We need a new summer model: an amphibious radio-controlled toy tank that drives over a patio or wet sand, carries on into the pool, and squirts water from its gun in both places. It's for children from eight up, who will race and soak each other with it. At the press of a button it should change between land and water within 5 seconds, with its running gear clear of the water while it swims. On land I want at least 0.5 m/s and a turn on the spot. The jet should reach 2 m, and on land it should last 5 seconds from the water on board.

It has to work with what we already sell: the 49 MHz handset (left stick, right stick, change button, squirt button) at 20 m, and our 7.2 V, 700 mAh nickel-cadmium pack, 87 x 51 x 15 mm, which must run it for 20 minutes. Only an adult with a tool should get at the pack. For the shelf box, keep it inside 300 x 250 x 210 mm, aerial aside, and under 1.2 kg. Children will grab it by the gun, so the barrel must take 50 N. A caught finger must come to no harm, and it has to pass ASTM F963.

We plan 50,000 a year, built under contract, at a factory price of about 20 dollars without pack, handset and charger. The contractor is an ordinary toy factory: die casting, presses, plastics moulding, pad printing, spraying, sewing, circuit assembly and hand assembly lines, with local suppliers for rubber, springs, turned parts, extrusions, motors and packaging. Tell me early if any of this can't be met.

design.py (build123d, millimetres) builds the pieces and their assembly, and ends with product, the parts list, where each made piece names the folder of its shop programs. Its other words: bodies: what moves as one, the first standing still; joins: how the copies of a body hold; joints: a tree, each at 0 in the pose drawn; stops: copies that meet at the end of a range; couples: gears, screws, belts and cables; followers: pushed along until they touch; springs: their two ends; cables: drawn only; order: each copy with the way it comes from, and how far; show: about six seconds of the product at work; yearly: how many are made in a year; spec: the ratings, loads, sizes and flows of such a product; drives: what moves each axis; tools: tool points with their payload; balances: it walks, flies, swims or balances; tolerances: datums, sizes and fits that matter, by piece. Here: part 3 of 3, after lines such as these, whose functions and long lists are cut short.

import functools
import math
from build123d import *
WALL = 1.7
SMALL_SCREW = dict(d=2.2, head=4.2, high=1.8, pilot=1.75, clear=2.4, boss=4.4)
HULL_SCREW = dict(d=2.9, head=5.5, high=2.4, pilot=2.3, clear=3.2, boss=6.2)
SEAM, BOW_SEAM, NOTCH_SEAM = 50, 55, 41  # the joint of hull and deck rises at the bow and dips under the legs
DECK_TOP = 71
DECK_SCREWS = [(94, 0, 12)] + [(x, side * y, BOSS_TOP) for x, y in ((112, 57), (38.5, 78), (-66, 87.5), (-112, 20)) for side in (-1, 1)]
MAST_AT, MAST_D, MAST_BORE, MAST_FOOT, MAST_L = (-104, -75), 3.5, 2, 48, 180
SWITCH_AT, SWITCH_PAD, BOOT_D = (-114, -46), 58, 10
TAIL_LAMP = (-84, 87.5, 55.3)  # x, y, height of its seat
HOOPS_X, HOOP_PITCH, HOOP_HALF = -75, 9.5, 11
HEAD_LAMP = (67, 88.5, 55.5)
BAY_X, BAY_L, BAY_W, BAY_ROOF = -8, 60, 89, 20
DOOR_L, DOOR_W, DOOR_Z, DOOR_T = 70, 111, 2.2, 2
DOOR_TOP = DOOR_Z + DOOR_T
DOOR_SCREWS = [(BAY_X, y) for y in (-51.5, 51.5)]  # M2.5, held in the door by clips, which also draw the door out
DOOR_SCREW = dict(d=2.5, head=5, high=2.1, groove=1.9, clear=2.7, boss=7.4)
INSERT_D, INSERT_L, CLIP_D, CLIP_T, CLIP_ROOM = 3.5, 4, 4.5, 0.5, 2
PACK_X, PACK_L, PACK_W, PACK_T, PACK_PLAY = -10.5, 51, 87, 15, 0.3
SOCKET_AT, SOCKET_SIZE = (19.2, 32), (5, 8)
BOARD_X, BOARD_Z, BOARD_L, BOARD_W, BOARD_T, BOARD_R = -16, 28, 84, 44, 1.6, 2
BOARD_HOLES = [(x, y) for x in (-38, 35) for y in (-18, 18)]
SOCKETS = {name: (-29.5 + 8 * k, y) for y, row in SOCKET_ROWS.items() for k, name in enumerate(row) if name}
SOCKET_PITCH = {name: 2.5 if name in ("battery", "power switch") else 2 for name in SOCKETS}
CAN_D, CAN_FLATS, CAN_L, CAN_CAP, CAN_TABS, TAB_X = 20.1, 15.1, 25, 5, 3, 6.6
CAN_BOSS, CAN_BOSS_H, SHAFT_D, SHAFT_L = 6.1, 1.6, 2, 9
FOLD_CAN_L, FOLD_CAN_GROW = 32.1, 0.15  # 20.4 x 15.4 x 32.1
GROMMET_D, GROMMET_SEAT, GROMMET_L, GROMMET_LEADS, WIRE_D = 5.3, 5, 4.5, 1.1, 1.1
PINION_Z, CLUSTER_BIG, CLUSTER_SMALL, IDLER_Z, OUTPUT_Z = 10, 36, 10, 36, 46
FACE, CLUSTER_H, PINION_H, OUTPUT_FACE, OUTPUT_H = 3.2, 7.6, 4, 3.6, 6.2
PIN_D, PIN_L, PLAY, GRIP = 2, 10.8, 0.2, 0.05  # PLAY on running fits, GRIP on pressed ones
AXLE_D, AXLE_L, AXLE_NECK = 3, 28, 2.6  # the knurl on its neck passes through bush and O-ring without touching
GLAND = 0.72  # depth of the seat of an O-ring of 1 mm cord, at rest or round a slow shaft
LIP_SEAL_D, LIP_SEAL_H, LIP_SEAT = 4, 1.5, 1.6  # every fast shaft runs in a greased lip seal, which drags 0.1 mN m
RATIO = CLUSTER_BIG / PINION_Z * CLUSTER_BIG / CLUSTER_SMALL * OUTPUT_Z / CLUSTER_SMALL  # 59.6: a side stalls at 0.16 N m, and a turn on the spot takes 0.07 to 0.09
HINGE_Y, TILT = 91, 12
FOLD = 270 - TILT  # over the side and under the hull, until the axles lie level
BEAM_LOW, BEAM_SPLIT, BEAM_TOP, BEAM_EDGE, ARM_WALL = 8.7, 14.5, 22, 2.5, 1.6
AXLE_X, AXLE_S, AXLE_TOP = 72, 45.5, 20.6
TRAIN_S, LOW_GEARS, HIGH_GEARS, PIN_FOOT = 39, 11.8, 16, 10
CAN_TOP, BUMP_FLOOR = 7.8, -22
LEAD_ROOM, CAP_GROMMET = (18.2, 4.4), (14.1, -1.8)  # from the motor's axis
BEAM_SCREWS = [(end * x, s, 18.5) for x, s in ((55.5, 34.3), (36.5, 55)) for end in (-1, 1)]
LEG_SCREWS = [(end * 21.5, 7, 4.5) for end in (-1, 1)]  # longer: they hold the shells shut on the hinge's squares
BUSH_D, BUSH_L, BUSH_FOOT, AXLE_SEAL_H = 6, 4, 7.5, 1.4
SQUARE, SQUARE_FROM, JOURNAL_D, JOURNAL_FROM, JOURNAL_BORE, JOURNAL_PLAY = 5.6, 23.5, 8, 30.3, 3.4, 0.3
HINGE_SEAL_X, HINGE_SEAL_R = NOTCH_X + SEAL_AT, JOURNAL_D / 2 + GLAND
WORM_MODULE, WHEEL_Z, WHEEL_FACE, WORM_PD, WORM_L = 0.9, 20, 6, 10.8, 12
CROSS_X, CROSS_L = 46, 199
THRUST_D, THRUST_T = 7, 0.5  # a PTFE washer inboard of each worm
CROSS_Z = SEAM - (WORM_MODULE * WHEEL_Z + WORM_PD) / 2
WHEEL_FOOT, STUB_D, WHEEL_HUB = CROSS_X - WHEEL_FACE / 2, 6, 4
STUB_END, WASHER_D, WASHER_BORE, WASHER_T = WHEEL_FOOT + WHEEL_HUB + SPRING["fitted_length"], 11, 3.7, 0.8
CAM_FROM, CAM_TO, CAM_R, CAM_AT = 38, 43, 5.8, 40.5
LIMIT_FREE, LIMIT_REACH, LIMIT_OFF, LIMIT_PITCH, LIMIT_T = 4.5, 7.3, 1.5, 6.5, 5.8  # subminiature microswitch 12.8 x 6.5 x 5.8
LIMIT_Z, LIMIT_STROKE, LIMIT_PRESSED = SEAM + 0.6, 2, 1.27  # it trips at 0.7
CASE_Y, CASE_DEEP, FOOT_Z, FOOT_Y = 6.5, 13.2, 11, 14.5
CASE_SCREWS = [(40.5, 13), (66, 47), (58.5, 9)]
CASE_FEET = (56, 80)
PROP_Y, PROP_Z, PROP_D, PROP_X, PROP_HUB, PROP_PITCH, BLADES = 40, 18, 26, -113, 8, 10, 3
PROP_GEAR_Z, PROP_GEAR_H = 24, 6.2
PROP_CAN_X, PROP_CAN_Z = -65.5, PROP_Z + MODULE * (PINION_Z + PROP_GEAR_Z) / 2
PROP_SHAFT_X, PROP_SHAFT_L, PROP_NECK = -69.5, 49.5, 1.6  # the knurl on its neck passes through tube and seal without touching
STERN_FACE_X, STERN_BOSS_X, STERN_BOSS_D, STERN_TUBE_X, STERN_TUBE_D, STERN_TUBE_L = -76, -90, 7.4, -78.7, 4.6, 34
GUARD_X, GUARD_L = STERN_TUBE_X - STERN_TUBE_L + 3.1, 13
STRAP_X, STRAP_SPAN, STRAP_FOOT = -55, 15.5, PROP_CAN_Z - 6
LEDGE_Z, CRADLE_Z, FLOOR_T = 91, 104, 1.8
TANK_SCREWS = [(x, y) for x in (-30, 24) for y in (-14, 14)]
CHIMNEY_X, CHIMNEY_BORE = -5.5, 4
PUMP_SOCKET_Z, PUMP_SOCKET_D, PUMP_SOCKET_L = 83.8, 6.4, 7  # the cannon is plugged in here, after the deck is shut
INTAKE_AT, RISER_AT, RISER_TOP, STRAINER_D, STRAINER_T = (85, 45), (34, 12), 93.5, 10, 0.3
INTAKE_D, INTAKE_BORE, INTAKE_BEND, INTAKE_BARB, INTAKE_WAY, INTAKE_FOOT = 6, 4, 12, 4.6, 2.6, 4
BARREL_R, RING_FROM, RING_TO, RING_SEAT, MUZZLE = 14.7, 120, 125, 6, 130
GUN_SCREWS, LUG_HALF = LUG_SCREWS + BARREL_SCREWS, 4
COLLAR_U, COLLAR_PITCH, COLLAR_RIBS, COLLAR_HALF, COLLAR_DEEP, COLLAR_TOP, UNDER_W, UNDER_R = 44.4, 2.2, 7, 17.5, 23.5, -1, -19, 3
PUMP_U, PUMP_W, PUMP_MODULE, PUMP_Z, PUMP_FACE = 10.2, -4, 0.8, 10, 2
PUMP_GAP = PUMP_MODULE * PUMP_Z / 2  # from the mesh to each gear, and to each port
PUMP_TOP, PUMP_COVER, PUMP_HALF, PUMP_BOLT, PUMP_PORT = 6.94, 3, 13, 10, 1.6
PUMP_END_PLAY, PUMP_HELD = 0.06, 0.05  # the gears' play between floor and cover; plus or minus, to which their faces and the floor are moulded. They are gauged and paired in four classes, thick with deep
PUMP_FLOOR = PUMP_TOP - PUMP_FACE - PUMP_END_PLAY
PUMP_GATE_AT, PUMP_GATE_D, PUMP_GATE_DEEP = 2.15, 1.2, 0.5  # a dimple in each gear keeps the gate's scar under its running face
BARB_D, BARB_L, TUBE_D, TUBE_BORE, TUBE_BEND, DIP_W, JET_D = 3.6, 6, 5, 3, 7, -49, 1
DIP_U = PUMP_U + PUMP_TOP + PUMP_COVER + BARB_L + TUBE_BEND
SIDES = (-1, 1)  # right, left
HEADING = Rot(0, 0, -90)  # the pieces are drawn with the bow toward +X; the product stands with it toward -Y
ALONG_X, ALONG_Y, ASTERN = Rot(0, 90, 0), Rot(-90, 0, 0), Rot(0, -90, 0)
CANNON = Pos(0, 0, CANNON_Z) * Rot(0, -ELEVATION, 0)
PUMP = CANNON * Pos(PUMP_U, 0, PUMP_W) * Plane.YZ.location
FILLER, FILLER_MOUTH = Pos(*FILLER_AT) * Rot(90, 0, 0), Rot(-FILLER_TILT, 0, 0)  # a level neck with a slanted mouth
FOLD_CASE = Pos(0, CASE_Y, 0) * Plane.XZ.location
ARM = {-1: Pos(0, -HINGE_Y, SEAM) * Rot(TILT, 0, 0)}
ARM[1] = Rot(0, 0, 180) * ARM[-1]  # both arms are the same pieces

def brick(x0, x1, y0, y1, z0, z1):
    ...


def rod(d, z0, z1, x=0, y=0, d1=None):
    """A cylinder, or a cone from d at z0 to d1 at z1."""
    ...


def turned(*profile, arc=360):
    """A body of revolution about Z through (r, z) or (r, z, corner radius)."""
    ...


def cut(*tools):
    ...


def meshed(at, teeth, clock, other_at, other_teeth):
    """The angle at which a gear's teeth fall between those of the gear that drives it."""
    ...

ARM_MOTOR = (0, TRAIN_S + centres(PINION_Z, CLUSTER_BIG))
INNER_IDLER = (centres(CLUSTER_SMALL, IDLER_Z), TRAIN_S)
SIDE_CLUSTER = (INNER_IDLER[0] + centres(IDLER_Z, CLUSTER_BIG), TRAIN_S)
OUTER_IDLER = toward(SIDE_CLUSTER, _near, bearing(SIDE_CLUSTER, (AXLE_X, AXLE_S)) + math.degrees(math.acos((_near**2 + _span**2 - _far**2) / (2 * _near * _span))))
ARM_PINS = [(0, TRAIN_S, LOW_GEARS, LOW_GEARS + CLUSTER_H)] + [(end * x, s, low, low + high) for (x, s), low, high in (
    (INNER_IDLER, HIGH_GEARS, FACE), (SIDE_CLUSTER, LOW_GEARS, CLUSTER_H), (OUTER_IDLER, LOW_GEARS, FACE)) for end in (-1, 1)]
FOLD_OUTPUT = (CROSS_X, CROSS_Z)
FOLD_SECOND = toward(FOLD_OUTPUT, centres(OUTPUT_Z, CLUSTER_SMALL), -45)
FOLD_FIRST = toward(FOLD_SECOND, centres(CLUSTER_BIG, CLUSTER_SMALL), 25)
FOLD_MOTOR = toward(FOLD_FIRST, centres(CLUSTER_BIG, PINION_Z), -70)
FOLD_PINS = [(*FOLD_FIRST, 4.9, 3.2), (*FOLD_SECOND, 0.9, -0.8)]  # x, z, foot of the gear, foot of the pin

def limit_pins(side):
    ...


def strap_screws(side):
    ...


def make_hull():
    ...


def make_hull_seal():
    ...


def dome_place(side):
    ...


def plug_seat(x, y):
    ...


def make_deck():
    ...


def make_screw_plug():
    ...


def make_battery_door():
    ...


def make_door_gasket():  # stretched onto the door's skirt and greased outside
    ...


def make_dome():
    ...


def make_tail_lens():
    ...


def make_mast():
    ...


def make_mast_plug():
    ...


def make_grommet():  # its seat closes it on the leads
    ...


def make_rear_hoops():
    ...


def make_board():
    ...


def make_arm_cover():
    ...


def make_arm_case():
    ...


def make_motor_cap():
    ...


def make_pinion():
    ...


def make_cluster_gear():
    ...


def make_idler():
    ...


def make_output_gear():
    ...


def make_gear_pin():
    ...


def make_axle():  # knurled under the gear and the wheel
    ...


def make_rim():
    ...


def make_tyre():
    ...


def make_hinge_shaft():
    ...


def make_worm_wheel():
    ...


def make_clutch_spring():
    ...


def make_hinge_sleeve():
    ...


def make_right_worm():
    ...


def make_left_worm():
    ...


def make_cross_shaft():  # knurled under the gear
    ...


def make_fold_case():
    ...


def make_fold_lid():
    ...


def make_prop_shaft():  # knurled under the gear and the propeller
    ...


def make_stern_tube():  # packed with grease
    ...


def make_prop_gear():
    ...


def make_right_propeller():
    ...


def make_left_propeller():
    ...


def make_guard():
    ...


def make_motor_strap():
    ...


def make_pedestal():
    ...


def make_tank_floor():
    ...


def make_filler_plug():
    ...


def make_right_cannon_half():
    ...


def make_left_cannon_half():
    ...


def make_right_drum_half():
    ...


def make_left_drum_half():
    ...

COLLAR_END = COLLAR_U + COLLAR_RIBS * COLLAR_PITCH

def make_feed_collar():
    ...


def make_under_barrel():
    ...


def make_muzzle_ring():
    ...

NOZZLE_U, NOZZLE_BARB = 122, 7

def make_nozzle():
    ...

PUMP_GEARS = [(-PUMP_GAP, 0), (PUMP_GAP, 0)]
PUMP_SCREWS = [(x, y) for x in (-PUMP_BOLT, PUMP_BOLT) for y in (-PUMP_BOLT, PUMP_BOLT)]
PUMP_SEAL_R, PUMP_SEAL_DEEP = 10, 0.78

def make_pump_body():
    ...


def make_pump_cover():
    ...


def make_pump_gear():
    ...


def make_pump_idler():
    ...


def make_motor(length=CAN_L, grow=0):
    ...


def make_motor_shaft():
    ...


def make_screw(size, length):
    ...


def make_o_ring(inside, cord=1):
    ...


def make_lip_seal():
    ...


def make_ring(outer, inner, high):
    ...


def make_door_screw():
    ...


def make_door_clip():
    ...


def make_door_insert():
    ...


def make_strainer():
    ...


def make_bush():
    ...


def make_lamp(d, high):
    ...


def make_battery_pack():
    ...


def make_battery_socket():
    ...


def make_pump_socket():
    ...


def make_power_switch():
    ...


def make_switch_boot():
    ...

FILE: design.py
def make_limit_switch():
    with BuildPart() as switch:  # origin midway between its holes, plunger toward +Y
        add(brick(-6.4, 6.4, -1.5, 5, -LIMIT_T / 2, LIMIT_T / 2))
        add([brick(x - 0.6, x + 0.6, -5, -1.5, -0.25, 0.25) for x in (-5.08, 0, 5.08)])
        cut(*[rod(2, -3, 3, k * LIMIT_PITCH / 2) for k in (-1, 1)], Pos(-LIMIT_OFF, 0, 0) * ALONG_Y * rod(1.7, 2, 6))
    return switch.part


def make_limit_plunger():
    with BuildPart() as plunger:
        add(turned((0, -3.2), (0.8, -3.2), (0.8, 0, 0.7), (0, 0)))
    return plunger.part


BARB_FOOT = PUMP_U + PUMP_TOP + PUMP_COVER + 0.6


def water_tube(*path, d=TUBE_D, inside=TUBE_BORE):
    with BuildPart() as tube:
        with BuildSketch(Plane(path[0] @ 0, z_dir=path[0] % 0)):
            Circle(d / 2)
            Circle(inside / 2, mode=Mode.SUBTRACT)
        sweep(path=Wire(path))
    return tube.part


def make_intake_tube():  # its two bends give the slack to push it on while the deck is lifted
    run, low = Vector(*RISER_AT) - Vector(*INTAKE_AT), INTAKE_FOOT + BARB_L + 1
    level, rise = run.normalized() * INTAKE_BEND, Vector(0, 0, INTAKE_BEND)
    start, end = Vector(*INTAKE_AT, low), Vector(*RISER_AT, low) + rise * 2
    first, second = Edge.make_tangent_arc(start, rise, start + rise + level), Edge.make_tangent_arc(end - rise - level, level, end)
    return water_tube(Edge.make_line((*INTAKE_AT, INTAKE_FOOT + 0.5), start), first, Edge.make_line(first @ 1, second @ 0), second,
                      Edge.make_line(end, (*RISER_AT, DECK_TOP - WALL - 0.5)), d=INTAKE_D, inside=INTAKE_BORE)


def make_jet_tube():
    return water_tube(Edge.make_line((BARB_FOOT, 0, 0), (NOZZLE_U - 1.8, 0, 0)))


def make_dip_tube():
    w = PUMP_W - PUMP_GAP
    bend = Edge.make_tangent_arc((DIP_U - TUBE_BEND, 0, w), (1, 0, 0), (DIP_U, 0, w - TUBE_BEND))
    return water_tube(Edge.make_line((BARB_FOOT, 0, w), bend @ 0), bend, Edge.make_line(bend @ 1, (DIP_U, 0, DIP_W)))


# ======== Where the copies stand

UPSIDE_DOWN = Rot(180, 0, 0)
NAMES = {-1: "right", 1: "left"}


def spot(place, *point):
    return [round(v, 3) for v in (place * Pos(*point)).position]


def way(place, *direction):
    return [round(v, 5) for v in (place * Pos(*direction)).position - place.position]


def headed(vector):
    """A point or direction of the vehicle, as the product stands."""
    return [round(v, 5) for v in (HEADING * Pos(*vector)).position]


def gear_at(at, z, clock, flipped=False):
    return Pos(*at, z + CLUSTER_H * flipped) * Rot(0, 0, clock) * (UPSIDE_DOWN if flipped else Pos())


def arm_train():
    """Pinion, clusters, idlers and output gears in the arm's axes, each clocked into mesh."""
    middle = (0, TRAIN_S)
    first = meshed(ARM_MOTOR, PINION_Z, 0, middle, CLUSTER_BIG)
    clusters, idlers, outputs = [gear_at(middle, LOW_GEARS, first)], [], []
    for end in (-1, 1):
        inner, cluster, outer, axle = [(end * x, s) for x, s in (INNER_IDLER, SIDE_CLUSTER, OUTER_IDLER, (AXLE_X, AXLE_S))]
        a = meshed(middle, CLUSTER_SMALL, first, inner, IDLER_Z)
        b = meshed(inner, IDLER_Z, a, cluster, CLUSTER_BIG)
        c = meshed(cluster, CLUSTER_SMALL, b, outer, IDLER_Z)
        clusters.append(gear_at(cluster, LOW_GEARS, b, True))
        idlers += [gear_at(inner, HIGH_GEARS, a), gear_at(outer, LOW_GEARS, c)]
        outputs.append(gear_at(axle, LOW_GEARS, meshed(outer, IDLER_Z, c, axle, OUTPUT_Z)))
    return [gear_at(ARM_MOTOR, LOW_GEARS - 0.2, 0)], clusters, idlers, outputs


def fold_train():
    first = meshed(FOLD_MOTOR, PINION_Z, 0, FOLD_FIRST, CLUSTER_BIG)
    second = meshed(FOLD_FIRST, CLUSTER_SMALL, first, FOLD_SECOND, CLUSTER_BIG)
    last = meshed(FOLD_SECOND, CLUSTER_SMALL, second, FOLD_OUTPUT, OUTPUT_Z)
    return ([Pos(*FOLD_MOTOR, CASE_DEEP - 0.2) * UPSIDE_DOWN], [gear_at(FOLD_FIRST, FOLD_PINS[0][2], first, True), gear_at(FOLD_SECOND, FOLD_PINS[1][2], second, True)],
            [], [gear_at(FOLD_OUTPUT, FOLD_PINS[1][2], last)])


def on_arms(places):
    return [ARM[side] * place for side in SIDES for place in places]


PINIONS, CLUSTERS, IDLERS, OUTPUTS = [on_arms(arm) + [FOLD_CASE * place for place in fold] for arm, fold in zip(arm_train(), fold_train())]
WHEELS = on_arms([Pos(end * AXLE_X, AXLE_S) for end in (-1, 1)])
HINGES = [Pos(0, side * HINGE_Y, SEAM) * Rot(-side * TILT, 0, 0) for side in SIDES]
SLEEVES = [HINGES[0] * ASTERN, HINGES[1] * Rot(90, 0, 0) * ASTERN]
WORM_CLOCK = -90 - TILT * WHEEL_Z  # puts a groove under the lowest tooth of each wheel
WORMS = [Pos(CROSS_X, side * HINGE_Y, CROSS_Z) * ALONG_Y * Rot(0, 0, WORM_CLOCK) for side in SIDES]
STERN = [Pos(0, side * PROP_Y, PROP_Z) for side in SIDES]
PROP_CANS = [Pos(PROP_CAN_X, side * PROP_Y, PROP_CAN_Z) * ASTERN * Rot(0, 0, 90) for side in SIDES]
PROP_PINIONS = [motor * Pos(0, 0, PROP_CAN_X - PROP_SHAFT_X - (PINION_H - FACE) / 2) for motor in PROP_CANS]
PROP_GEARS = [line * Pos(PROP_SHAFT_X, 0, 0) * ASTERN * Rot(0, 0, meshed((PROP_CAN_Z, 0), PINION_Z, 90, (PROP_Z, 0), PROP_GEAR_Z)) for line in STERN]
MOTORS = on_arms([Pos(*ARM_MOTOR, CAN_TOP)]) + PROP_CANS + [PUMP * Pos(*PUMP_GEARS[0])]
FOLD_CAN = FOLD_CASE * Pos(*FOLD_MOTOR, CASE_DEEP + ARM_WALL) * UPSIDE_DOWN
PUMP_GEAR_Z = (PUMP_FLOOR + PUMP_TOP - PUMP_FACE) / 2
PUMP_IDLER = PUMP * gear_at(PUMP_GEARS[1], PUMP_GEAR_Z, meshed(PUMP_GEARS[0], PUMP_Z, 0, PUMP_GEARS[1], PUMP_Z))
LIMITS = [Pos(-CAM_AT - LIMIT_OFF, limit_pins(side)[0][1], LIMIT_Z) * Rot(0, 0, 180) * (UPSIDE_DOWN if side > 0 else Pos()) for side in SIDES]
PLUNGERS = [switch * Pos(-LIMIT_OFF, LIMIT_REACH - LIMIT_PRESSED, 0) * ALONG_Y for switch in LIMITS]
HEAD_LAMPS = [Pos(HEAD_LAMP[0], side * HEAD_LAMP[1], HEAD_LAMP[2] - 1) for side in SIDES]
TAIL_LENSES = [Pos(TAIL_LAMP[0], side * TAIL_LAMP[1], TAIL_LAMP[2]) for side in SIDES]
TAIL_LAMPS = [lens * Pos(0, 0, -3.5) for lens in TAIL_LENSES]
POWER_SWITCH = Pos(*SWITCH_AT, SWITCH_PAD - 2.5)
BATTERY_SOCKET = Pos(*SOCKET_AT, BAY_ROOF + WALL)
GUN_SCREW_SEATS = [CANNON * Pos(u, head * (thick + 2), w) * Rot(-90 * head, 0, 0) for u, w, thick, head in GUN_SCREWS]
SHAFTS = [hinge * ALONG_X for hinge in HINGES]
GROMMETS = [hinge * Pos(-CAM_TO, 0, 0) * ALONG_X for hinge in HINGES] + [Pos(CHIMNEY_X, 0, DECK_TOP + FLOOR_T - GROMMET_L) * Rot(0, 0, 90)]
GROMMETS += on_arms([Pos(*ARM_MOTOR) * Pos(*CAP_GROMMET, CAN_TOP + ARM_WALL) * UPSIDE_DOWN * Rot(0, 0, 90)])

if __name__ == "__main__":
    short_screw, long_screw, deck_screw = make_screw(SMALL_SCREW, 6.5), make_screw(SMALL_SCREW, 9.5), make_screw(HULL_SCREW, 9.5)
    copies = lambda piece, places: [place * piece for place in places]
    assembly = Compound(children=[
        make_hull(),  # Hull-1
        make_hull_seal(),  # Hull seal-1
        make_deck(),  # Deck-1
        *copies(deck_screw, [Pos(x, y, top + 2) for x, y, top in DECK_SCREWS]),  # Deck screw
        *copies(make_screw_plug(), [Pos(x, y, plug_seat(x, y)) for x, y, top in DECK_SCREWS]),  # Screw plug
        *copies(make_dome(), [dome_place(side) for side in SIDES]),  # Front dome
        *copies(make_lamp(5, 8.6), HEAD_LAMPS),  # Head lamp
        *copies(make_tail_lens(), TAIL_LENSES),  # Tail lens
        *copies(make_lamp(3, 5.2), TAIL_LAMPS),  # Tail lamp
        Pos(*MAST_AT, MAST_FOOT) * make_mast(),  # Mast-1
        Pos(*MAST_AT, MAST_FOOT + MAST_L) * make_mast_plug(),  # Mast plug-1
        *copies(make_grommet(), GROMMETS),  # Grommet
        Pos(HOOPS_X, 0, DECK_TOP) * make_rear_hoops(),  # Rear hoops-1
        POWER_SWITCH * make_power_switch(),  # Power switch-1
        Pos(*SWITCH_AT, SWITCH_PAD) * make_switch_boot(),  # Switch boot-1
        Pos(PACK_X, 0, DOOR_TOP + PACK_T / 2) * make_battery_pack(),  # Battery pack-1
        BATTERY_SOCKET * make_battery_socket(),  # Battery socket-1
        Pos(BAY_X, 0, DOOR_Z) * make_battery_door(),  # Battery door-1
        Pos(BAY_X, 0, DOOR_TOP) * make_door_gasket(),  # Door gasket-1
        *copies(make_door_screw(), [Pos(*at, DOOR_Z) * UPSIDE_DOWN for at in DOOR_SCREWS]),  # Door screw
        *copies(make_door_clip(), [Pos(*at, DOOR_TOP + 0.05) for at in DOOR_SCREWS]),  # Door clip
        *copies(make_door_insert(), [Pos(*at, DOOR_TOP + CLIP_ROOM) * UPSIDE_DOWN for at in DOOR_SCREWS]),  # Door insert
        Pos(BOARD_X, 0, BOARD_Z) * make_board(),  # Board-1
        *copies(short_screw, [Pos(BOARD_X + x, y, BOARD_Z + BOARD_T) for x, y in BOARD_HOLES]),  # Board screw
        *copies(make_motor(), MOTORS),  # Motor
        *copies(make_motor_shaft(), MOTORS),  # Motor shaft
        FOLD_CAN * make_motor(FOLD_CAN_L, FOLD_CAN_GROW),  # Fold motor-1
        FOLD_CAN * make_motor_shaft(),  # Fold motor shaft-1
        *copies(make_arm_case(), on_arms([Pos()])),  # Arm case
        *copies(make_arm_cover(), on_arms([Pos()])),  # Arm cover
        *copies(make_motor_cap(), on_arms([Pos()])),  # Motor cap
        *copies(make_lip_seal(), on_arms([Pos(*ARM_MOTOR, CAN_TOP + CAN_BOSS_H)])),  # Motor seal
        *copies(short_screw, on_arms([Pos(*at) for at in BEAM_SCREWS])),  # Beam screw
        *copies(long_screw, on_arms([Pos(*at) for at in LEG_SCREWS])),  # Leg screw
        *copies(make_gear_pin(), on_arms([Pos(x, s, PIN_FOOT) for x, s, low, high in ARM_PINS]) + [FOLD_CASE * Pos(x, z, pin) for x, z, gear, pin in FOLD_PINS]),  # Gear pin
        *copies(make_pinion(), PINIONS + PROP_PINIONS),  # Pinion
        *copies(make_cluster_gear(), CLUSTERS),  # Cluster gear
        *copies(make_idler(), IDLERS),  # Idler
        *copies(make_output_gear(), OUTPUTS),  # Output gear
        *copies(make_axle(), [wheel * Pos(0, 0, AXLE_TOP - AXLE_L) for wheel in WHEELS]),  # Axle
        *copies(make_bush(), [wheel * Pos(0, 0, BUSH_FOOT) for wheel in WHEELS]),  # Axle bush
        *copies(make_o_ring(AXLE_D), [wheel * Pos(0, 0, BUSH_FOOT - AXLE_SEAL_H / 2) for wheel in WHEELS]),  # Axle O-ring
        *copies(make_rim(), WHEELS),  # Rim
        *copies(make_tyre(), WHEELS),  # Tyre
        *copies(make_hinge_shaft(), SHAFTS),  # Hinge shaft
        *copies(make_worm_wheel(), SHAFTS),  # Worm wheel
        *copies(make_clutch_spring(), [shaft * Pos(0, 0, WHEEL_FOOT + WHEEL_HUB) for shaft in SHAFTS]),  # Clutch spring
        *copies(make_ring(WASHER_D, WASHER_BORE, WASHER_T), [shaft * Pos(0, 0, STUB_END) for shaft in SHAFTS]),  # Clutch washer
        *copies(deck_screw, [shaft * Pos(0, 0, STUB_END + WASHER_T) for shaft in SHAFTS]),  # Clutch screw
        *copies(make_hinge_sleeve(), SLEEVES),  # Hinge sleeve
        *copies(make_o_ring(JOURNAL_D), [hinge * Pos(end * HINGE_SEAL_X, 0, 0) * ALONG_X for hinge in HINGES for end in (1, -1)]),  # Hinge O-ring
        *copies(make_limit_switch(), LIMITS),  # Limit switch
        *copies(make_limit_plunger(), PLUNGERS),  # Limit plunger
        FOLD_CASE * make_fold_case(),  # Fold case-1
        FOLD_CASE * make_fold_lid(),  # Fold lid-1
        *copies(short_screw, [FOLD_CASE * Pos(*at, CASE_DEEP + ARM_WALL) for at in CASE_SCREWS] + [Pos(x, FOOT_Y, FOOT_Z + 2.03) for x in CASE_FEET]),  # Fold screw
        Pos(CROSS_X, -CROSS_L / 2, CROSS_Z) * ALONG_Y * Rot(0, 0, WORM_CLOCK) * make_cross_shaft(),  # Cross shaft-1

        WORMS[0] * make_right_worm(),  # Right worm-1
        WORMS[1] * make_left_worm(),  # Left worm-1
        *copies(make_ring(THRUST_D, AXLE_D + PLAY, THRUST_T), [place * Pos(0, 0, -side * ((WORM_L + THRUST_T) / 2 + 0.13) - THRUST_T / 2) for place, side in zip(WORMS, SIDES)]),  # Thrust washer
        *copies(make_motor_strap(), [Pos(STRAP_X, side * PROP_Y, STRAP_FOOT) for side in SIDES]),  # Motor strap
        *copies(short_screw, [Pos(*at, STRAP_FOOT + WALL) for side in SIDES for at in strap_screws(side)]),  # Strap screw
        *copies(make_prop_gear(), PROP_GEARS),  # Propeller gear
        *copies(make_prop_shaft(), [line * Pos(PROP_SHAFT_X, 0, 0) * ASTERN for line in STERN]),  # Propeller shaft
        *copies(make_lip_seal(), [line * Pos(STERN_TUBE_X + LIP_SEAT, 0, 0) * ASTERN for line in STERN]),  # Stern seal
        *copies(make_stern_tube(), [line * Pos(STERN_TUBE_X, 0, 0) * ASTERN for line in STERN]),  # Stern tube
        *copies(make_guard(), [line * Pos(GUARD_X, 0, 0) * ASTERN for line in STERN]),  # Propeller guard
        STERN[0] * Pos(PROP_X, 0, 0) * ASTERN * make_right_propeller(),  # Right propeller-1
        STERN[1] * Pos(PROP_X, 0, 0) * ASTERN * make_left_propeller(),  # Left propeller-1
        make_pedestal(),  # Pedestal-1
        make_tank_floor(),  # Tank floor-1
        *copies(long_screw, [Pos(*at, DECK_TOP - WALL) * UPSIDE_DOWN for at in TANK_SCREWS]),  # Tank screw
        *copies(make_o_ring(4), [Pos(*at, DECK_TOP + GLAND / 2) for at in TANK_SCREWS]),  # Tank O-ring
        Pos(*RISER_AT, DECK_TOP + GLAND / 2) * make_o_ring(6),  # Riser O-ring-1
        make_intake_tube(),  # Intake tube-1
        Pos(*INTAKE_AT, 0.8 - STRAINER_T) * make_strainer(),  # Strainer-1
        Pos(CHIMNEY_X, 0, PUMP_SOCKET_Z) * make_pump_socket(),  # Pump socket-1
        FILLER * make_filler_plug(),  # Filler plug-1
        CANNON * make_right_cannon_half(),  # Right cannon half-1
        CANNON * make_left_cannon_half(),  # Left cannon half-1
        *copies(long_screw, GUN_SCREW_SEATS[:2]),  # Lug screw
        *copies(short_screw, GUN_SCREW_SEATS[2:]),  # Barrel screw
        CANNON * make_right_drum_half(),  # Right drum half-1
        CANNON * make_left_drum_half(),  # Left drum half-1
        CANNON * make_feed_collar(),  # Feed collar-1
        CANNON * Pos(COLLAR_END, 0, UNDER_W) * ALONG_X * make_under_barrel(),  # Under barrel-1
        CANNON * Pos(RING_FROM, 0, 0) * ALONG_X * make_muzzle_ring(),  # Muzzle ring-1
        CANNON * Pos(NOZZLE_U, 0, 0) * ALONG_X * make_nozzle(),  # Nozzle-1
        CANNON * make_jet_tube(),  # Jet tube-1
        CANNON * make_dip_tube(),  # Dip tube-1
        PUMP * make_pump_body(),  # Pump body-1
        PUMP * Pos(0, 0, PUMP_TOP) * make_pump_cover(),  # Pump cover-1
        PUMP * gear_at(PUMP_GEARS[0], PUMP_GEAR_Z, 0) * make_pump_gear(),  # Pump gear-1
        PUMP_IDLER * make_pump_idler(),  # Pump idler-1
        PUMP * Pos(*PUMP_GEARS[0], CAN_BOSS_H) * make_lip_seal(),  # Pump seal-1
        PUMP * Pos(0, 0, PUMP_TOP + PUMP_SEAL_DEEP / 2) * make_o_ring(2 * PUMP_SEAL_R - 1),  # Pump cover O-ring-1
        *copies(long_screw, [PUMP * Pos(*at, PUMP_TOP + PUMP_COVER) for at in PUMP_SCREWS]),  # Pump screw
    ])
    assembly.location = HEADING


# ======== The product

OLIVE, GREY, SILVER, RED, BLACK, WHITE = "#5c6640 plastic", "#9d9aa3 plastic", "#c4c2c8 plastic", "#e2281c plastic", "#26252b plastic", "#eeeae0 plastic"
MADE = [("ABS", OLIVE, ("Hull", "Deck", "Battery door", "Arm case", "Arm cover", "Motor cap", "Pedestal", "Tank floor", "Right cannon half", "Left cannon half")),
        ("ABS", GREY, ("Right drum half", "Left drum half")),
        ("ABS", SILVER, ("Feed collar", "Under barrel", "Muzzle ring", "Rear hoops")),
        ("ABS", BLACK, ("Rim", "Motor strap", "Propeller guard")),
        ("acetal (POM)", WHITE, ("Cluster gear", "Output gear", "Hinge sleeve", "Propeller gear", "Nozzle", "Pump gear", "Pump idler")),
        ("acetal (POM)", BLACK, ("Fold case", "Fold lid", "Pump body", "Pump cover")),
        ("PA6", WHITE, ("Pinion", "Idler")),
        ("PA6-GF30", BLACK, ("Hinge shaft", "Worm wheel")),
        ("spring steel", "blackened steel", ("Clutch spring",)),
        ("PP", BLACK, ("Right propeller", "Left propeller")),
        ("PC", RED, ("Front dome", "Tail lens")),
        ("HDPE", "#45c06a plastic", ("Mast",)),
        ("TPE", "#3b3942 plastic", ("Screw plug", "Filler plug")),
        ("TPE", "#45c06a plastic", ("Mast plug",)),
        ("rubber EPDM", "black rubber", ("Tyre",)),
        ("silicone", "black rubber", ("Hull seal", "Door gasket", "Grommet")),  # soft, Shore A 25
        ("stainless steel 304", "stainless steel", ("Gear pin", "Axle", "Cross shaft", "Propeller shaft")),
        ("free-cutting steel 11SMnPb30", "blackened steel", ("Right worm", "Left worm")),
        ("brass C360", "brass", ("Stern tube",)),
        ("FR4", "green", ("Board",))]
MOTOR = "small brushed DC motor 130, 6 V, 12500 rpm, with suppressor"
STRONG_MOTOR = "small brushed DC motor 180, 6 V, 12500 rpm, with suppressor"
LIMIT = "sealed limit switch with long-stroke pin plunger, 13 mm, 1 A"
HOSE = dict(bought="silicone tube 3 x 5", material="silicone", finish="white rubber")
pieces = {name: dict(folder=name.lower().replace(" ", "_"), material=material, finish=finish) for material, finish, names in MADE for name in names}
pieces["Mast"]["flexible"] = True  # a springy tube that bends aside when it is knocked
pieces |= {f"{name} screw": dict(bought="TAPPING 2.2x6.5", material="stainless steel 304") for name in ("Board", "Beam", "Fold", "Strap", "Barrel")}
pieces |= {f"{name} screw": dict(bought="TAPPING 2.2x9.5", material="stainless steel 304") for name in ("Leg", "Tank", "Lug", "Pump")}
pieces |= {f"{name} screw": dict(bought="TAPPING 2.9x9.5", material="stainless steel 304") for name in ("Deck", "Clutch")}
pieces |= {f"{name} seal": dict(bought="miniature U-cup lip seal 2 x 4 x 1.5, nbr", material="rubber NBR", finish="black rubber", grams=0.013) for name in ("Motor", "Stern", "Pump")}
pieces |= {
    "Clutch washer": dict(bought="large washer 3.7 x 11 x 0.8 (ISO 7093)", material="stainless steel 304", finish="stainless steel", grams=0.53),
    "Thrust washer": dict(bought="ptfe washer M3, 3.2 x 7 x 0.5", material="ptfe", finish="white plastic", grams=0.033),
    "Door screw": dict(bought="captive pan head screw M2.5 x 8, grooved for a clip", material="stainless steel 304", finish="stainless steel", grams=0.5,
                       threads=[{"male": True, "d": DOOR_SCREW["d"], "pitch": 0.45, "from": [0, 0, -DOOR_T - CLIP_ROOM - INSERT_L], "to": [0, 0, -DOOR_T - CLIP_ROOM]}]),
    "Door clip": dict(bought="DIN6799 1.9", material="stainless steel 304"), "Door insert": dict(bought="INSERT M2.5x4"),
    "Strainer": dict(bought="wire mesh disc 10 mm, 0.1 mm mesh", material="stainless steel 316", finish="stainless steel", grams=0.05),
    "Fold motor": dict(bought=STRONG_MOTOR, material="steel", finish="zinc steel", grams=31.7),
    "Fold motor shaft": dict(bought=STRONG_MOTOR, material="steel", finish="steel", grams=0.27),
    "Motor": dict(bought=MOTOR, material="steel", finish="zinc steel", grams=16.6),
    "Motor shaft": dict(bought=MOTOR, material="steel", finish="steel", grams=0.27),
    "Limit switch": dict(bought=LIMIT, material="pbt", finish="black plastic", grams=0.5),
    "Limit plunger": dict(bought=LIMIT, material="pbt", finish="red plastic", grams=0.01),
    "Axle bush": dict(bought="sintered bronze bush 3 x 6 x 4", material="sintered bronze", finish="bronze", grams=0.6),
    "Axle O-ring": dict(bought="ORING 3x1"), "Hinge O-ring": dict(bought="ORING 8x1"), "Pump cover O-ring": dict(bought="ORING 19x1"),
    "Tank O-ring": dict(bought="ORING 4x1"), "Riser O-ring": dict(bought="ORING 6x1"),
    "Head lamp": dict(bought="LED 5", finish="red"), "Tail lamp": dict(bought="LED 3", finish="red"),  # the front ones flash red and blue by themselves
    "Battery pack": dict(bought="battery pack 6 x AA NiCd, 7.2 V 700 mAh, with resettable fuse, lead and keyed plug", material="steel", finish="#e8c820 plastic", grams=130),
    "Battery socket": dict(bought="keyed 2-pole battery connector, panel type, 5 A", material="PA6", finish=WHITE, grams=1),
    "Pump socket": dict(bought="keyed 2-pole round connector, panel type, sealed, 2 A", material="PA6", finish=BLACK, grams=0.5),
    "Power switch": dict(bought="miniature toggle switch M6, short lever, sealed to IP67, on-off, 28 V 5 A", material="pbt", finish="black plastic", grams=3,
                         threads=[{"male": True, "d": 6, "pitch": 0.75, "from": [0, 0, 0], "to": [0, 0, 7]}]),
    "Switch boot": dict(bought="sealing boot for a toggle switch, with moulded-in nut M6 x 0.75", material="silicone", finish="black rubber", grams=0.9,
                        threads=[{"male": False, "d": 6, "pitch": 0.75, "from": [0, 0, 0], "to": [0, 0, 4.5]}]),
    "Jet tube": dict(HOSE, grams=1.4), "Dip tube": dict(HOSE, grams=0.7), "Intake tube": dict(HOSE, bought="silicone tube 4 x 6", grams=2.1),
}


def named(name, count, first=1):
    return [f"{name}-{first + k}" for k in range(count)]


bodies, joints, couples, drives = {"hull": ["Hull-1"]}, [], [], []
joins = [["Front dome-1", "Deck-1", "glue"], ["Front dome-2", "Deck-1", "glue"], ["Mast-1", "Deck-1", "press"], ["Rear hoops-1", "Deck-1", "glue"],
         ["Battery socket-1", "Hull-1", "glue"], ["Tank floor-1", "Pedestal-1", "glue"], ["Filler plug-1", "Pedestal-1", "press"],
         ["Right drum half-1", "Left drum half-1", "glue"], ["Right drum half-1", "Right cannon half-1", "glue"], ["Left drum half-1", "Left cannon half-1", "glue"],
         ["Feed collar-1", "Right cannon half-1", "glue"], ["Under barrel-1", "Feed collar-1", "glue"], ["Under barrel-1", "Right cannon half-1", "glue"],
         ["Muzzle ring-1", "Right cannon half-1", "glue"],
         ["Jet tube-1", "Nozzle-1", "press"], ["Jet tube-1", "Pump cover-1", "press"], ["Dip tube-1", "Pump cover-1", "press"],
         ["Pump gear-1", "Motor shaft-5", "press"], ["Pinion-3", "Fold motor shaft-1", "press"], ["Mast plug-1", "Mast-1", "press"], ["Grommet-3", "Deck-1", "press"],
         ["Intake tube-1", "Hull-1", "press"], ["Intake tube-1", "Tank floor-1", "press"], ["Strainer-1", "Hull-1", "glue"], ["Pump socket-1", "Pedestal-1", "glue"],
         ["Door gasket-1", "Battery door-1", "press"], ["Door insert-1", "Hull-1", "press"], ["Door insert-2", "Hull-1", "press"],
         *[[copy, "Cross shaft-1", "press"] for copy in ("Output gear-5", "Right worm-1", "Left worm-1")],
         *[[plug, "Deck-1", "press"] for plug in named("Screw plug", len(DECK_SCREWS))]]
UP, DOWN, AFT, FORE, PORT, STARBOARD = [0, 0, 1], [0, 0, -1], [-1, 0, 0], [1, 0, 0], [0, 1, 0], [0, -1, 0]


def spins(name, on, copies, place, axis):
    bodies[name] = copies
    joints.append(dict(name=name, type="hinge", on=on, moves=name, at=headed(place.position), axis=headed(axis)))


def geared(follower, driver, teeth, driver_teeth, *between):
    couples.append(dict(follows=follower, drive=driver, ratio=-driver_teeth / teeth, between=list(between)))


def put(copies, direction=None, travel=60):
    return {"put": [copies] if isinstance(copies, str) else copies, **({"from": headed(direction), "travel": travel} if direction else {})}


def group(name, *steps):
    return {"group": name, "steps": list(steps)}


def motor(k):
    return [f"Motor-{k}", f"Motor shaft-{k}"]


FOLD_COPIES = ["Fold motor-1", "Fold motor shaft-1"]
PACK_VOLTS = 7.2
MOTOR_TORQUE, MOTOR_SPEED = (0.0007, 0.0036), 12500 * 6 * PACK_VOLTS / 6  # N m rated and at stall at 6 V; degrees a second on the pack
FOLD_TORQUE = (0.0018, 0.007)  # rated, and at the 1.8 A to which its bridge limits it
SPUR_YIELD, PAIR_YIELD, WORM_YIELD = 0.75, 0.95, 0.35  # a whole train; one pair; a greased worm with its bearings (0.2 if it runs dry)


def drive(joint, by, speed, gain=1.0, ratio=1, torque=MOTOR_TORQUE):
    """speed: the share of its free speed that the motor keeps at its work; gain: the gearing's efficiency."""
    rated, peak = [round(value * ratio * gain, 4) for value in torque]
    drives.append(dict(joint=joint, by=by, rated=rated, peak=peak, speed=round(MOTOR_SPEED * speed / ratio)))


arm_steps, stern_steps, stops, springs = [], [], [], []
for k, side in enumerate(SIDES):
    n, hand, arm, up, down = k + 1, NAMES[side], f"{NAMES[side]} arm", way(ARM[side], 0, 0, 1), way(ARM[side], 0, 0, -1)
    pins, screws, clusters, idlers = named("Gear pin", 7, 7 * k + 1), named("Beam screw", 4, 4 * k + 1) + named("Leg screw", 2, 2 * k + 1), named("Cluster gear", 3, 3 * k + 1), named("Idler", 4, 4 * k + 1)
    bushes, seals, rings = named("Axle bush", 2, 2 * k + 1), named("Axle O-ring", 2, 2 * k + 1), named("Hinge O-ring", 2, 2 * k + 1)
    case, cover, shaft, sleeve, grommet = [f"{name}-{n}" for name in ("Arm case", "Arm cover", "Hinge shaft", "Hinge sleeve", "Grommet")]
    cap, cap_seal, cap_grommet = f"Motor cap-{n}", f"Motor seal-{n}", f"Grommet-{3 + n}"
    clutch = [f"{name}-{n}" for name in ("Worm wheel", "Clutch spring", "Clutch washer", "Clutch screw")]
    bodies[arm] = [case, cover, f"Motor-{n}", cap, cap_seal, cap_grommet, shaft, sleeve, grommet, *clutch, *pins, *screws, *bushes, *seals]
    springs.append({"copy": clutch[1], "from": [arm, headed(spot(SHAFTS[k], 0, 0, WHEEL_FOOT + WHEEL_HUB))], "to": [arm, headed(spot(SHAFTS[k], 0, 0, STUB_END))]})
    stops += [dict(joint=f"{hand} fold", at=0, between=[case, "Deck-1"]), dict(joint=f"{hand} fold", at=FOLD, between=[cover, "Hull-1"])]
    joins += [[cap, case, "glue"], [cap_seal, cap, "press"], [cap_grommet, cap, "press"], [grommet, sleeve, "press"]]
    hinge = dict(at=headed(HINGES[k].position), axis=headed((-side, 0, 0)))
    joints.append(dict(name=f"{hand} fold", type="hinge", on="hull", moves=arm, range=[0, FOLD], lifted=True, **hinge))  # on land the arms lift it themselves
    joins += [[copy, case, "press"] for copy in bushes] + [[f"Pinion-{n}", f"Motor shaft-{n}", "press"]]
    spins(f"{hand} wheel motor", arm, [f"Motor shaft-{n}", f"Pinion-{n}"], PINIONS[k], up)
    spins(f"{hand} first cluster", arm, clusters[:1], CLUSTERS[3 * k], up)
    wheel_steps, axle_steps = [], []
    for e, end in enumerate((-1, 1)):
        w, front = 2 * k + e + 1, end != side
        branch = f"{hand} {'front' if front else 'rear'}"
        train = [(f"{hand} first cluster", clusters[0], None, CLUSTER_SMALL), (f"{branch} inner idler", idlers[2 * e], IDLER_Z, IDLER_Z),
                 (f"{branch} cluster", clusters[1 + e], CLUSTER_BIG, CLUSTER_SMALL), (f"{branch} outer idler", idlers[2 * e + 1], IDLER_Z, IDLER_Z),
                 (f"{branch} wheel", f"Output gear-{w}", OUTPUT_Z, None)]
        for (name, copy, _, _), place in zip(train[1:4], (IDLERS[4 * k + 2 * e], CLUSTERS[3 * k + 1 + e], IDLERS[4 * k + 2 * e + 1])):
            spins(name, arm, [copy], place, up)
        spins(f"{branch} wheel", arm, [f"Axle-{w}", f"Output gear-{w}", f"Rim-{w}", f"Tyre-{w}"], WHEELS[w - 1], up)
        for (a, a_copy, _, a_teeth), (b, b_copy, b_teeth, _) in zip(train, train[1:]):  # the front wheel is the driven axis; all else follows it
            geared(a, b, a_teeth, b_teeth, a_copy, b_copy) if front else geared(b, a, b_teeth, a_teeth, b_copy, a_copy)
        joins += [[f"Output gear-{w}", f"Axle-{w}", "press"], [f"Rim-{w}", f"Axle-{w}", "press"], [f"Tyre-{w}", f"Rim-{w}", "press"]]
        axle_steps += [group(f"axle {w}", put(f"Axle-{w}"), put(f"Output gear-{w}", up, 15)), put(f"@axle {w}", up, 35)]
        wheel_steps += [group(f"wheel {w}", put(f"Rim-{w}"), put(f"Tyre-{w}", up, 25)), put(f"@wheel {w}", down, 35)]
    geared(f"{hand} wheel motor", f"{hand} first cluster", PINION_Z, CLUSTER_BIG, f"Pinion-{n}", clusters[0])
    drive(f"{hand} front wheel", motor(n), 0.85, SPUR_YIELD, RATIO)
    arm_steps += [group(arm, put(case), put(seals, up, 20), put(bushes, up, 20), put(pins, up, 20),
                        group(f"{hand} wheel motor", put(cap), put(cap_seal, down, 10), put(cap_grommet, up, 10), put(motor(n), down, 15), put(f"Pinion-{n}", up, 15)),
                        put(f"@{hand} wheel motor", up, 45),
                        put(clusters[0], up, 20), put(idlers[1::2], up, 20), *axle_steps, put(clusters[1:], up, 20), put(idlers[::2], up, 20),
                        group(f"{hand} hinge shaft", put(shaft), put(rings[0], AFT, 15), *[put(copy, FORE, 20) for copy in clutch]), put(f"@{hand} hinge shaft", FORE, 80),
                        group(f"{hand} hinge sleeve", put(sleeve), put(rings[1], FORE, 15), put(grommet, AFT, 10)), put(f"@{hand} hinge sleeve", AFT, 80),
                        put(cover, up, 35), put(screws, up, 30), *wheel_steps),
                  dict(put(f"@{arm}", DOWN, 90), turn=dict(hinge, angle=180 - TILT))]
    propeller_copy, gear, pinion = f"{hand.title()} propeller-1", f"Propeller gear-{n}", f"Pinion-{3 + n}"
    spins(f"{hand} propeller", "hull", [f"Propeller shaft-{n}", gear, propeller_copy], STERN[k] * Pos(PROP_X, 0, 0), [-side, 0, 0])
    spins(f"{hand} propeller motor", "hull", [f"Motor shaft-{3 + k}", pinion], PROP_PINIONS[k], [-side, 0, 0])
    geared(f"{hand} propeller motor", f"{hand} propeller", PINION_Z, PROP_GEAR_Z, pinion, gear)
    drive(f"{hand} propeller", motor(3 + k), 0.8, PAIR_YIELD, PROP_GEAR_Z / PINION_Z)
    joins += [[pinion, f"Motor shaft-{3 + k}", "press"], [gear, f"Propeller shaft-{n}", "press"], [propeller_copy, f"Propeller shaft-{n}", "press"],
              [f"Stern tube-{n}", "Hull-1", "glue"], [f"Propeller guard-{n}", "Hull-1", "glue"], [f"Propeller guard-{n}", f"Stern tube-{n}", "glue"],
              [f"Head lamp-{n}", "Deck-1", "glue"], [f"Tail lens-{n}", "Deck-1", "glue"], [f"Tail lamp-{n}", f"Tail lens-{n}", "glue"]]
    stern_steps += [put(f"Stern seal-{n}", AFT, 55), put(f"Stern tube-{n}", AFT, 55), put(f"Propeller guard-{n}", AFT, 30), put(f"Propeller shaft-{n}", AFT, 65),
                    {"put": [gear], "path": [headed((PROP_GEAR_H + 0.3, 0, 0)), headed((0, 0, 50))]}, put(propeller_copy, AFT, 30),
                    group(f"{hand} propeller motor", put(motor(3 + k)), put(pinion, AFT, 15)), put(f"@{hand} propeller motor", UP),
                    put(f"Motor strap-{n}", UP), put(named("Strap screw", 2, 2 * k + 1), UP),
                    put([f"Limit switch-{n}", f"Limit plunger-{n}"], UP, 20)]
    bodies[f"{hand} plunger"] = [f"Limit plunger-{n}"]
    joints.append(dict(name=f"{hand} limit", type="slide", on="hull", moves=f"{hand} plunger", at=headed(PLUNGERS[k].position), axis=headed((0, -side, 0)),
                       range=[round(v - LIMIT_PRESSED, 2) for v in (0, LIMIT_STROKE)]))

spins("cross shaft", "hull", ["Cross shaft-1", "Output gear-5", "Right worm-1", "Left worm-1"], OUTPUTS[4], PORT)
spins("fold second cluster", "hull", ["Cluster gear-8"], CLUSTERS[7], PORT)
spins("fold first cluster", "hull", ["Cluster gear-7"], CLUSTERS[6], PORT)
spins("fold motor", "hull", ["Fold motor shaft-1", "Pinion-3"], PINIONS[2], PORT)
geared("cross shaft", "right fold", 1, WHEEL_Z, "Right worm-1", "Worm wheel-1")
geared("left fold", "cross shaft", WHEEL_Z, 1, "Worm wheel-2", "Left worm-1")
geared("fold second cluster", "cross shaft", CLUSTER_SMALL, OUTPUT_Z, "Cluster gear-8", "Output gear-5")
geared("fold first cluster", "fold second cluster", CLUSTER_SMALL, CLUSTER_BIG, "Cluster gear-7", "Cluster gear-8")
geared("fold motor", "fold first cluster", PINION_Z, CLUSTER_BIG, "Pinion-3", "Cluster gear-7")
drive("right fold", FOLD_COPIES, 0.86, SPUR_YIELD * WORM_YIELD, RATIO * WHEEL_Z, FOLD_TORQUE)  # 1190 to 1: 258 degrees in 4 s; 2.2 N m for both arms, of which lifting takes 1
AHEAD, BEHIND, OVER, UNDER = way(CANNON, 1, 0, 0), way(CANNON, -1, 0, 0), way(CANNON, 0, 0, 1), way(CANNON, 0, 0, -1)
spins("pump", "hull", ["Motor shaft-5", "Pump gear-1"], MOTORS[4], BEHIND)  # this way round, the teeth carry water up to the outlet
spins("pump idler", "hull", ["Pump idler-1"], PUMP_IDLER, BEHIND)
geared("pump idler", "pump", PUMP_Z, PUMP_Z, "Pump idler-1", "Pump gear-1")
drive("pump", motor(5), 0.66)

order = [
    put("Hull-1"), put(named("Door insert", 2), DOWN, 15), put("Strainer-1", DOWN, 10), put("Battery socket-1", UP), *stern_steps,
    group("fold drive", put("Fold case-1"), put(named("Gear pin", 2, 15), STARBOARD, 25),
          group("cross shaft", put("Cross shaft-1"), put("Output gear-5", STARBOARD, 110)), put("@cross shaft", STARBOARD, 115), put("Cluster gear-8", STARBOARD, 25),
          put("Cluster gear-7", STARBOARD, 25), group("fold lid", put("Fold lid-1"), put(FOLD_COPIES, STARBOARD, 35), put("Pinion-3", PORT, 15)), put("@fold lid", STARBOARD, 105),
          put(named("Fold screw", 3), STARBOARD, 40), put("Thrust washer-1", STARBOARD, 20), put("Right worm-1", STARBOARD, 20), put("Thrust washer-2", PORT, 20), put("Left worm-1", PORT, 20)),
    put("@fold drive", UP, 70), put(named("Fold screw", 2, 4), UP), put("Board-1", UP), put(named("Board screw", 4), UP), put("Hull seal-1", UP, 25), put("Intake tube-1", UP, 10),
    group("top", put("Deck-1"), group("tank", put("Pedestal-1"), put("Pump socket-1", UP, 20), put("Tank floor-1", DOWN, 30),
                                      put(named("Tank O-ring", 4), DOWN, 10), put("Riser O-ring-1", DOWN, 15)), put("@tank", UP, 20),
          put(named("Tank screw", 4), DOWN, 70), put("Grommet-3", DOWN, 20),
          put("Rear hoops-1", UP, 20), put(named("Head lamp", 2), DOWN, 30), put(named("Front dome", 2), UP, 20), put(named("Tail lens", 2), UP, 20),
          put(named("Tail lamp", 2), DOWN, 30), put("Power switch-1", DOWN, 30), put("Switch boot-1", UP, 20), *arm_steps),
    put("@top", UP, 70), put(named("Deck screw", len(DECK_SCREWS)), UP, 100), put(named("Screw plug", len(DECK_SCREWS)), UP, 50),
    group("cannon", put("Left cannon half-1"),
          group("pump", put("Pump body-1"), put("Pump seal-1", BEHIND, 10), put(motor(5), BEHIND, 15), put("Pump gear-1", AHEAD, 10), put("Pump idler-1", AHEAD, 10),
                group("pump cover", put("Pump cover-1"), put("Pump cover O-ring-1", BEHIND, 10)), put("@pump cover", AHEAD, 10), put(named("Pump screw", 4), AHEAD, 20),
                put("Dip tube-1", AHEAD, 15), put("Jet tube-1", AHEAD, 15), put("Nozzle-1", AHEAD, 15)),
          put("@pump", STARBOARD, 50), put("Right cannon half-1", STARBOARD, 50), put(named("Barrel screw", 2), STARBOARD, 30), put("Muzzle ring-1", AHEAD, 20),
          group("drum", put("Left drum half-1"), put("Right drum half-1", STARBOARD, 20)), put("@drum", OVER, 70),
          group("feed", put("Feed collar-1"), put("Under barrel-1", OVER, 30)), put("@feed", UNDER, 30)),
    put("@cannon", OVER, 50), put("Lug screw-1", STARBOARD, 120), put("Lug screw-2", PORT, 120),
    put("Filler plug-1", way(FILLER, 0, 0, 1), 60), put("Mast-1", UP, 70), put("Mast plug-1", UP, 10),
    group("door", put("Battery door-1"), put("Door gasket-1", UP, 10), put(named("Door screw", 2), DOWN, 15), put(named("Door clip", 2), AFT, 10)),
    put("Battery pack-1", DOWN, 30), put("@door", DOWN, 15),
]

# One rail: the pack gives 7.2 V and up to 3 A through the battery socket, the resettable fuse F1 and the power switch, which cuts everything; D1 trips F1 if it is reversed.
# 5 V, 0.1 A from the regulator U1 feeds the receiver, the decoder U2 and the lamps. A 130 motor stalls at 1.2 A; its bridge bears 1.5 A for good, its leads 3 A.
# Wheel motors: bridges U3, by the sockets "right wheels" and "left wheels", through the hollow rear hinges and the motor caps.
# Propeller motors: bridges U4, by "right propeller" and "left propeller". Fold and pump motors: bridges U5, by "fold", and by "pump" and the pump socket.
# Limit switches: inputs of U2, by "right limit" and "left limit"; each closes at both ends of its own arm's swing. Lamps: 5 V through a resistor each, by their four sockets.
# The fold motor is limited to 1.8 A by R13. U2 runs it until both switches have opened and closed again; it then runs on for 0.08 s and creeps the last 4 degrees
# at a fifth of the voltage, which leaves the teeth lightly loaded. If one switch hasn't done so 0.3 s after the other, if 6 s have passed, or if the change button
# is pressed again, U2 runs both arms back until both switches have closed at the start (6 s at most), then runs on and creeps as before. There an arm whose clutch
# has slipped comes back into step on its stop. On the way back only the button turns the arms round again.
# Aerial: the receiver Q1, by "aerial" up the mast. There are no brakes and no encoders; U2 stops all motors when the signal is lost, but the fold motor first ends its run, forward or back, so that a caught finger isn't left held.
# The leads of the deck, the arms and the cannon are 80 mm longer than drawn, so that deck and cannon can be lifted to unplug them
cables = []


def wire(finish, *points):
    """A lead through (body, point); it leaves each point toward the next."""
    spots = [Vector(*p) for body, p in points]
    ways = [((spots[k] - spots[max(k - 1, 0)]).normalized() if k else Vector()) + ((spots[k + 1] - spots[k]).normalized() if k + 1 < len(spots) else Vector()) for k in range(len(spots))]
    cables.append(dict(d=WIRE_D, finish=finish, through=[[body, headed(p), headed(w.normalized())] for (body, p), w in zip(points, ways)]))


def pad(socket, k, high=11):
    x, y = SOCKETS[socket]
    return [(BOARD_X + x + k * SOCKET_PITCH[socket] / 2, y, z) for z in (BOARD_Z + BOARD_T + high, BOARD_Z + BOARD_T)]


def leads(socket, ends, *route, on_arm=None):
    """Both leads of a part, side by side from its terminals to its socket."""
    for k, finish in ((-1, "black rubber"), (1, "red rubber")):
        beside = [Vector(*p) + Vector(0.4, 0.4, 0.4) * k for p in route]
        wire(finish, *[(on_arm or "hull", tuple(p)) for p in ends(k)], *[("hull", tuple(p)) for p in beside + pad(socket, k)])


def tabs(place, out=4, length=CAN_L):
    return lambda k: [spot(place, k * TAB_X, 0, -length - CAN_TABS + dz) for dz in (0, -out)]


def well_lead(e):
    """From the wheel motor's axis: up a corner of its well, through the cap's grommet, and over the wall."""
    x, s = CAP_GROMMET[0], CAP_GROMMET[1] + e * GROMMET_LEADS
    foot = ([(-TAB_X, -1, -19.4), (-3, -2.6, -19.6), (2, -3, -19.6), (6.5, -5.6, -19), (8.6, -7, -15), (8.6, -7, -7), (11, -6.4, -2)] if e < 0
            else [(TAB_X, -1, -19.2), (8.4, -4, -18.8), (9.6, -6.1, -14), (9.6, -6.1, -6), (12, -4, -2.5)])
    return foot + [(x, s, 2.5), (x, s, 5.5), (x, s, 8.5), (x + 0.4, s, 11), (x + 4.4, s, 13.4), (23.5, s, 10), (24, s - 5, 3)]


for k, side in enumerate(SIDES):
    hand, aft = NAMES[side], side  # the stern lies at this end of the arm's own x
    out = lambda *points: [(x, side * y, z) for x, y, z in points]
    leads(f"{hand} wheels", lambda e: [spot(ARM[side], x, ARM_MOTOR[1] + s, h) for x, s, h in well_lead(e)] + [spot(ARM[side], *p) for p in (
        (20, 33, e * 0.7), (8 + aft * 2, 21, e * 0.7), (aft * 5, 10, e * 0.7), (aft * 14, 0.5, e * 0.7), (aft * 22, 0, e * 0.7), (aft * 30, 0, e * 0.8),
        *[(aft * x, 0, e * GROMMET_LEADS) for x in (36, 39, 42, 45.5)])],
        *out((-50.5, 89.5, 47.5), (-51, 82, 41), (-45, 72, 38.3), (-38, 62, 37), (-31, 46, 37), (-22, 30, 40)), on_arm=f"{hand} arm")
    leads(f"{hand} limit", lambda e: [spot(LIMITS[k], x, y, 0) for x, y in (((-5.08 if e < 0 else 0), -5), ((-5.08 if e < 0 else -1), -7.2))],
          *out((-37.5, 69.5, 46), (-36, 66, 41.8), (-35, 56, 41), (-33, 42, 41), (-28, 28, 42)))
    leads(f"{hand} propeller", tabs(MOTORS[2 + k], 3), *out((-33, 36, 33.5), (-39, 28, 41)))
    leads(f"{hand} tail lamp", lambda e: [spot(TAIL_LAMPS[k], e * 1.25, 0, z) for z in (-4, -6)],
          *out((-88, 82, 40), (-92, 73, 38.2), (-86, 58, 38), (-62, 42, 40.5), (-42, 32, 42)))
    leads(f"{hand} head lamp", lambda e: [spot(HEAD_LAMPS[k], e * 1.25, 0, z) for z in (-4, -6)],
          *out((62, 83, 44), (50, 77, 42), (41, 68, 41.5), (36, 56, 41.5), (31, 40, 42), (20, 26, 43)))
leads("fold", tabs(FOLD_CAN, 3, FOLD_CAN_L), (68, -53, 24), (52, -45, 28), (28, -34, 31), (19, -27, 33), (17.5, -22, 43), (10, -18, 45))
leads("pump", lambda e: [(CHIMNEY_X, e * GROMMET_LEADS, z) for z in (PUMP_SOCKET_Z - 2.5, 76, 72, 69, 65)], (-14, 5, 56), (-30, 15, 48))
leads("power switch", lambda e: [spot(POWER_SWITCH, 0, e * 2.5, z) for z in (-12, -14)], (-108, -42, 38.5), (-96, -33, 38.5), (-70, -22, 39), (-48, -16, 45))
leads("battery", lambda e: [spot(BATTERY_SOCKET, 0, e * 2, z) for z in (4, 8)], (18, 26, 40), (10, 18, 46))
for e, finish in ((-1, "black rubber"), (1, "red rubber")):  # the pump's and the pack's own leads, which end in plugs
    wire(finish, *[("hull", p) for p in (*[spot(MOTORS[4], e * TAB_X, y, -CAN_L - CAN_TABS + 1) for y in (-1, -5)], spot(CANNON, -13.5, e * 2.5 - 0.5, -16.5),
                                         *[(CHIMNEY_X, e * GROMMET_LEADS, PUMP_SOCKET_Z + PUMP_SOCKET_L + dz) for dz in (4, 0)])])
    x, y = SOCKET_AT
    wire(finish, *[("hull", p) for p in ((PACK_X + PACK_L / 2, 4 + 2 * e, 15.5), (x - 0.7, 6 + 2 * e, 15.2), (x, 15 + 2 * e, 10.5 - e * 0.7), (x, y - 5 + 2 * e, 8.5 - e * 0.7), (x, y + 2 * e, 11), (x, y + 2 * e, BAY_ROOF + WALL - 8))])
wire("black rubber", *[("hull", p) for p in ((*MAST_AT, MAST_FOOT + MAST_L - 5), (*MAST_AT, 130), (*MAST_AT, MAST_FOOT + 4), (*MAST_AT, MAST_FOOT - 3), (-102, -71, 39.5), (-92, -58, 38),
                                             (-70, -34, 39), (-40, -12, 50), (-12, -13, 49), *pad("aerial", -1))])

product = {
    "name": "Amphibious RC water-cannon tank",
    "yearly": 50000,
    "balances": True,
    "pieces": pieces, "bodies": bodies, "joins": joins, "joints": joints, "couples": couples, "drives": drives, "stops": stops, "springs": springs, "cables": cables, "order": order,
    "followers": [{"joint": f"{NAMES[side]} limit", "between": [f"Limit plunger-{k + 1}", f"Hinge sleeve-{k + 1}"], "toward": -1} for k, side in enumerate(SIDES)],
    "tolerances": {"Pump body": {"datums": [[0, PUMP_SEAL_R, PUMP_TOP]], "features": [{"at": [1.75 * PUMP_GAP, 0, PUMP_FLOOR], "place": PUMP_HELD}]},
                   **{gear: {"datums": [[-PUMP_GATE_AT, 0, 0]], "features": [{"at": [-PUMP_GATE_AT, 0, PUMP_FACE], "place": PUMP_HELD}]} for gear in ("Pump gear", "Pump idler")}},
    "tools": [{"on": "Pedestal-1", "at": headed((5, 0, 80)), "payload_kg": 0.06}],  # a full tank
    "show": [{"move": {"right propeller": 1440, "left propeller": 1440, "pump": 1440}, "seconds": 1, "steady": True},
             {"move": {"right fold": FOLD}, "seconds": 2.5},
             {"move": {"right front wheel": 720, "left front wheel": -720}, "seconds": 1.2, "steady": True},
             {"move": {"right fold": 0}, "seconds": 2}, {"light": True, "seconds": 0.5}],
    "spec": {"size": [225, 250, None], "grams": 1020, "volts": PACK_VOLTS, "run_hours": 0.33,
             "loads": [{"on": "Right cannon half-1", "newtons": 50, "way": headed(UNDER), "at": headed(spot(CANNON, 110, -2, 8))}],  # a hand on the barrel
             "flows": [{"of": "water", "bar": 0.6, "in": headed((*INTAKE_AT, 3)), "out": headed(spot(CANNON, NOZZLE_U + 9.3, 0, 0)), "bore": 0.9}]},
}
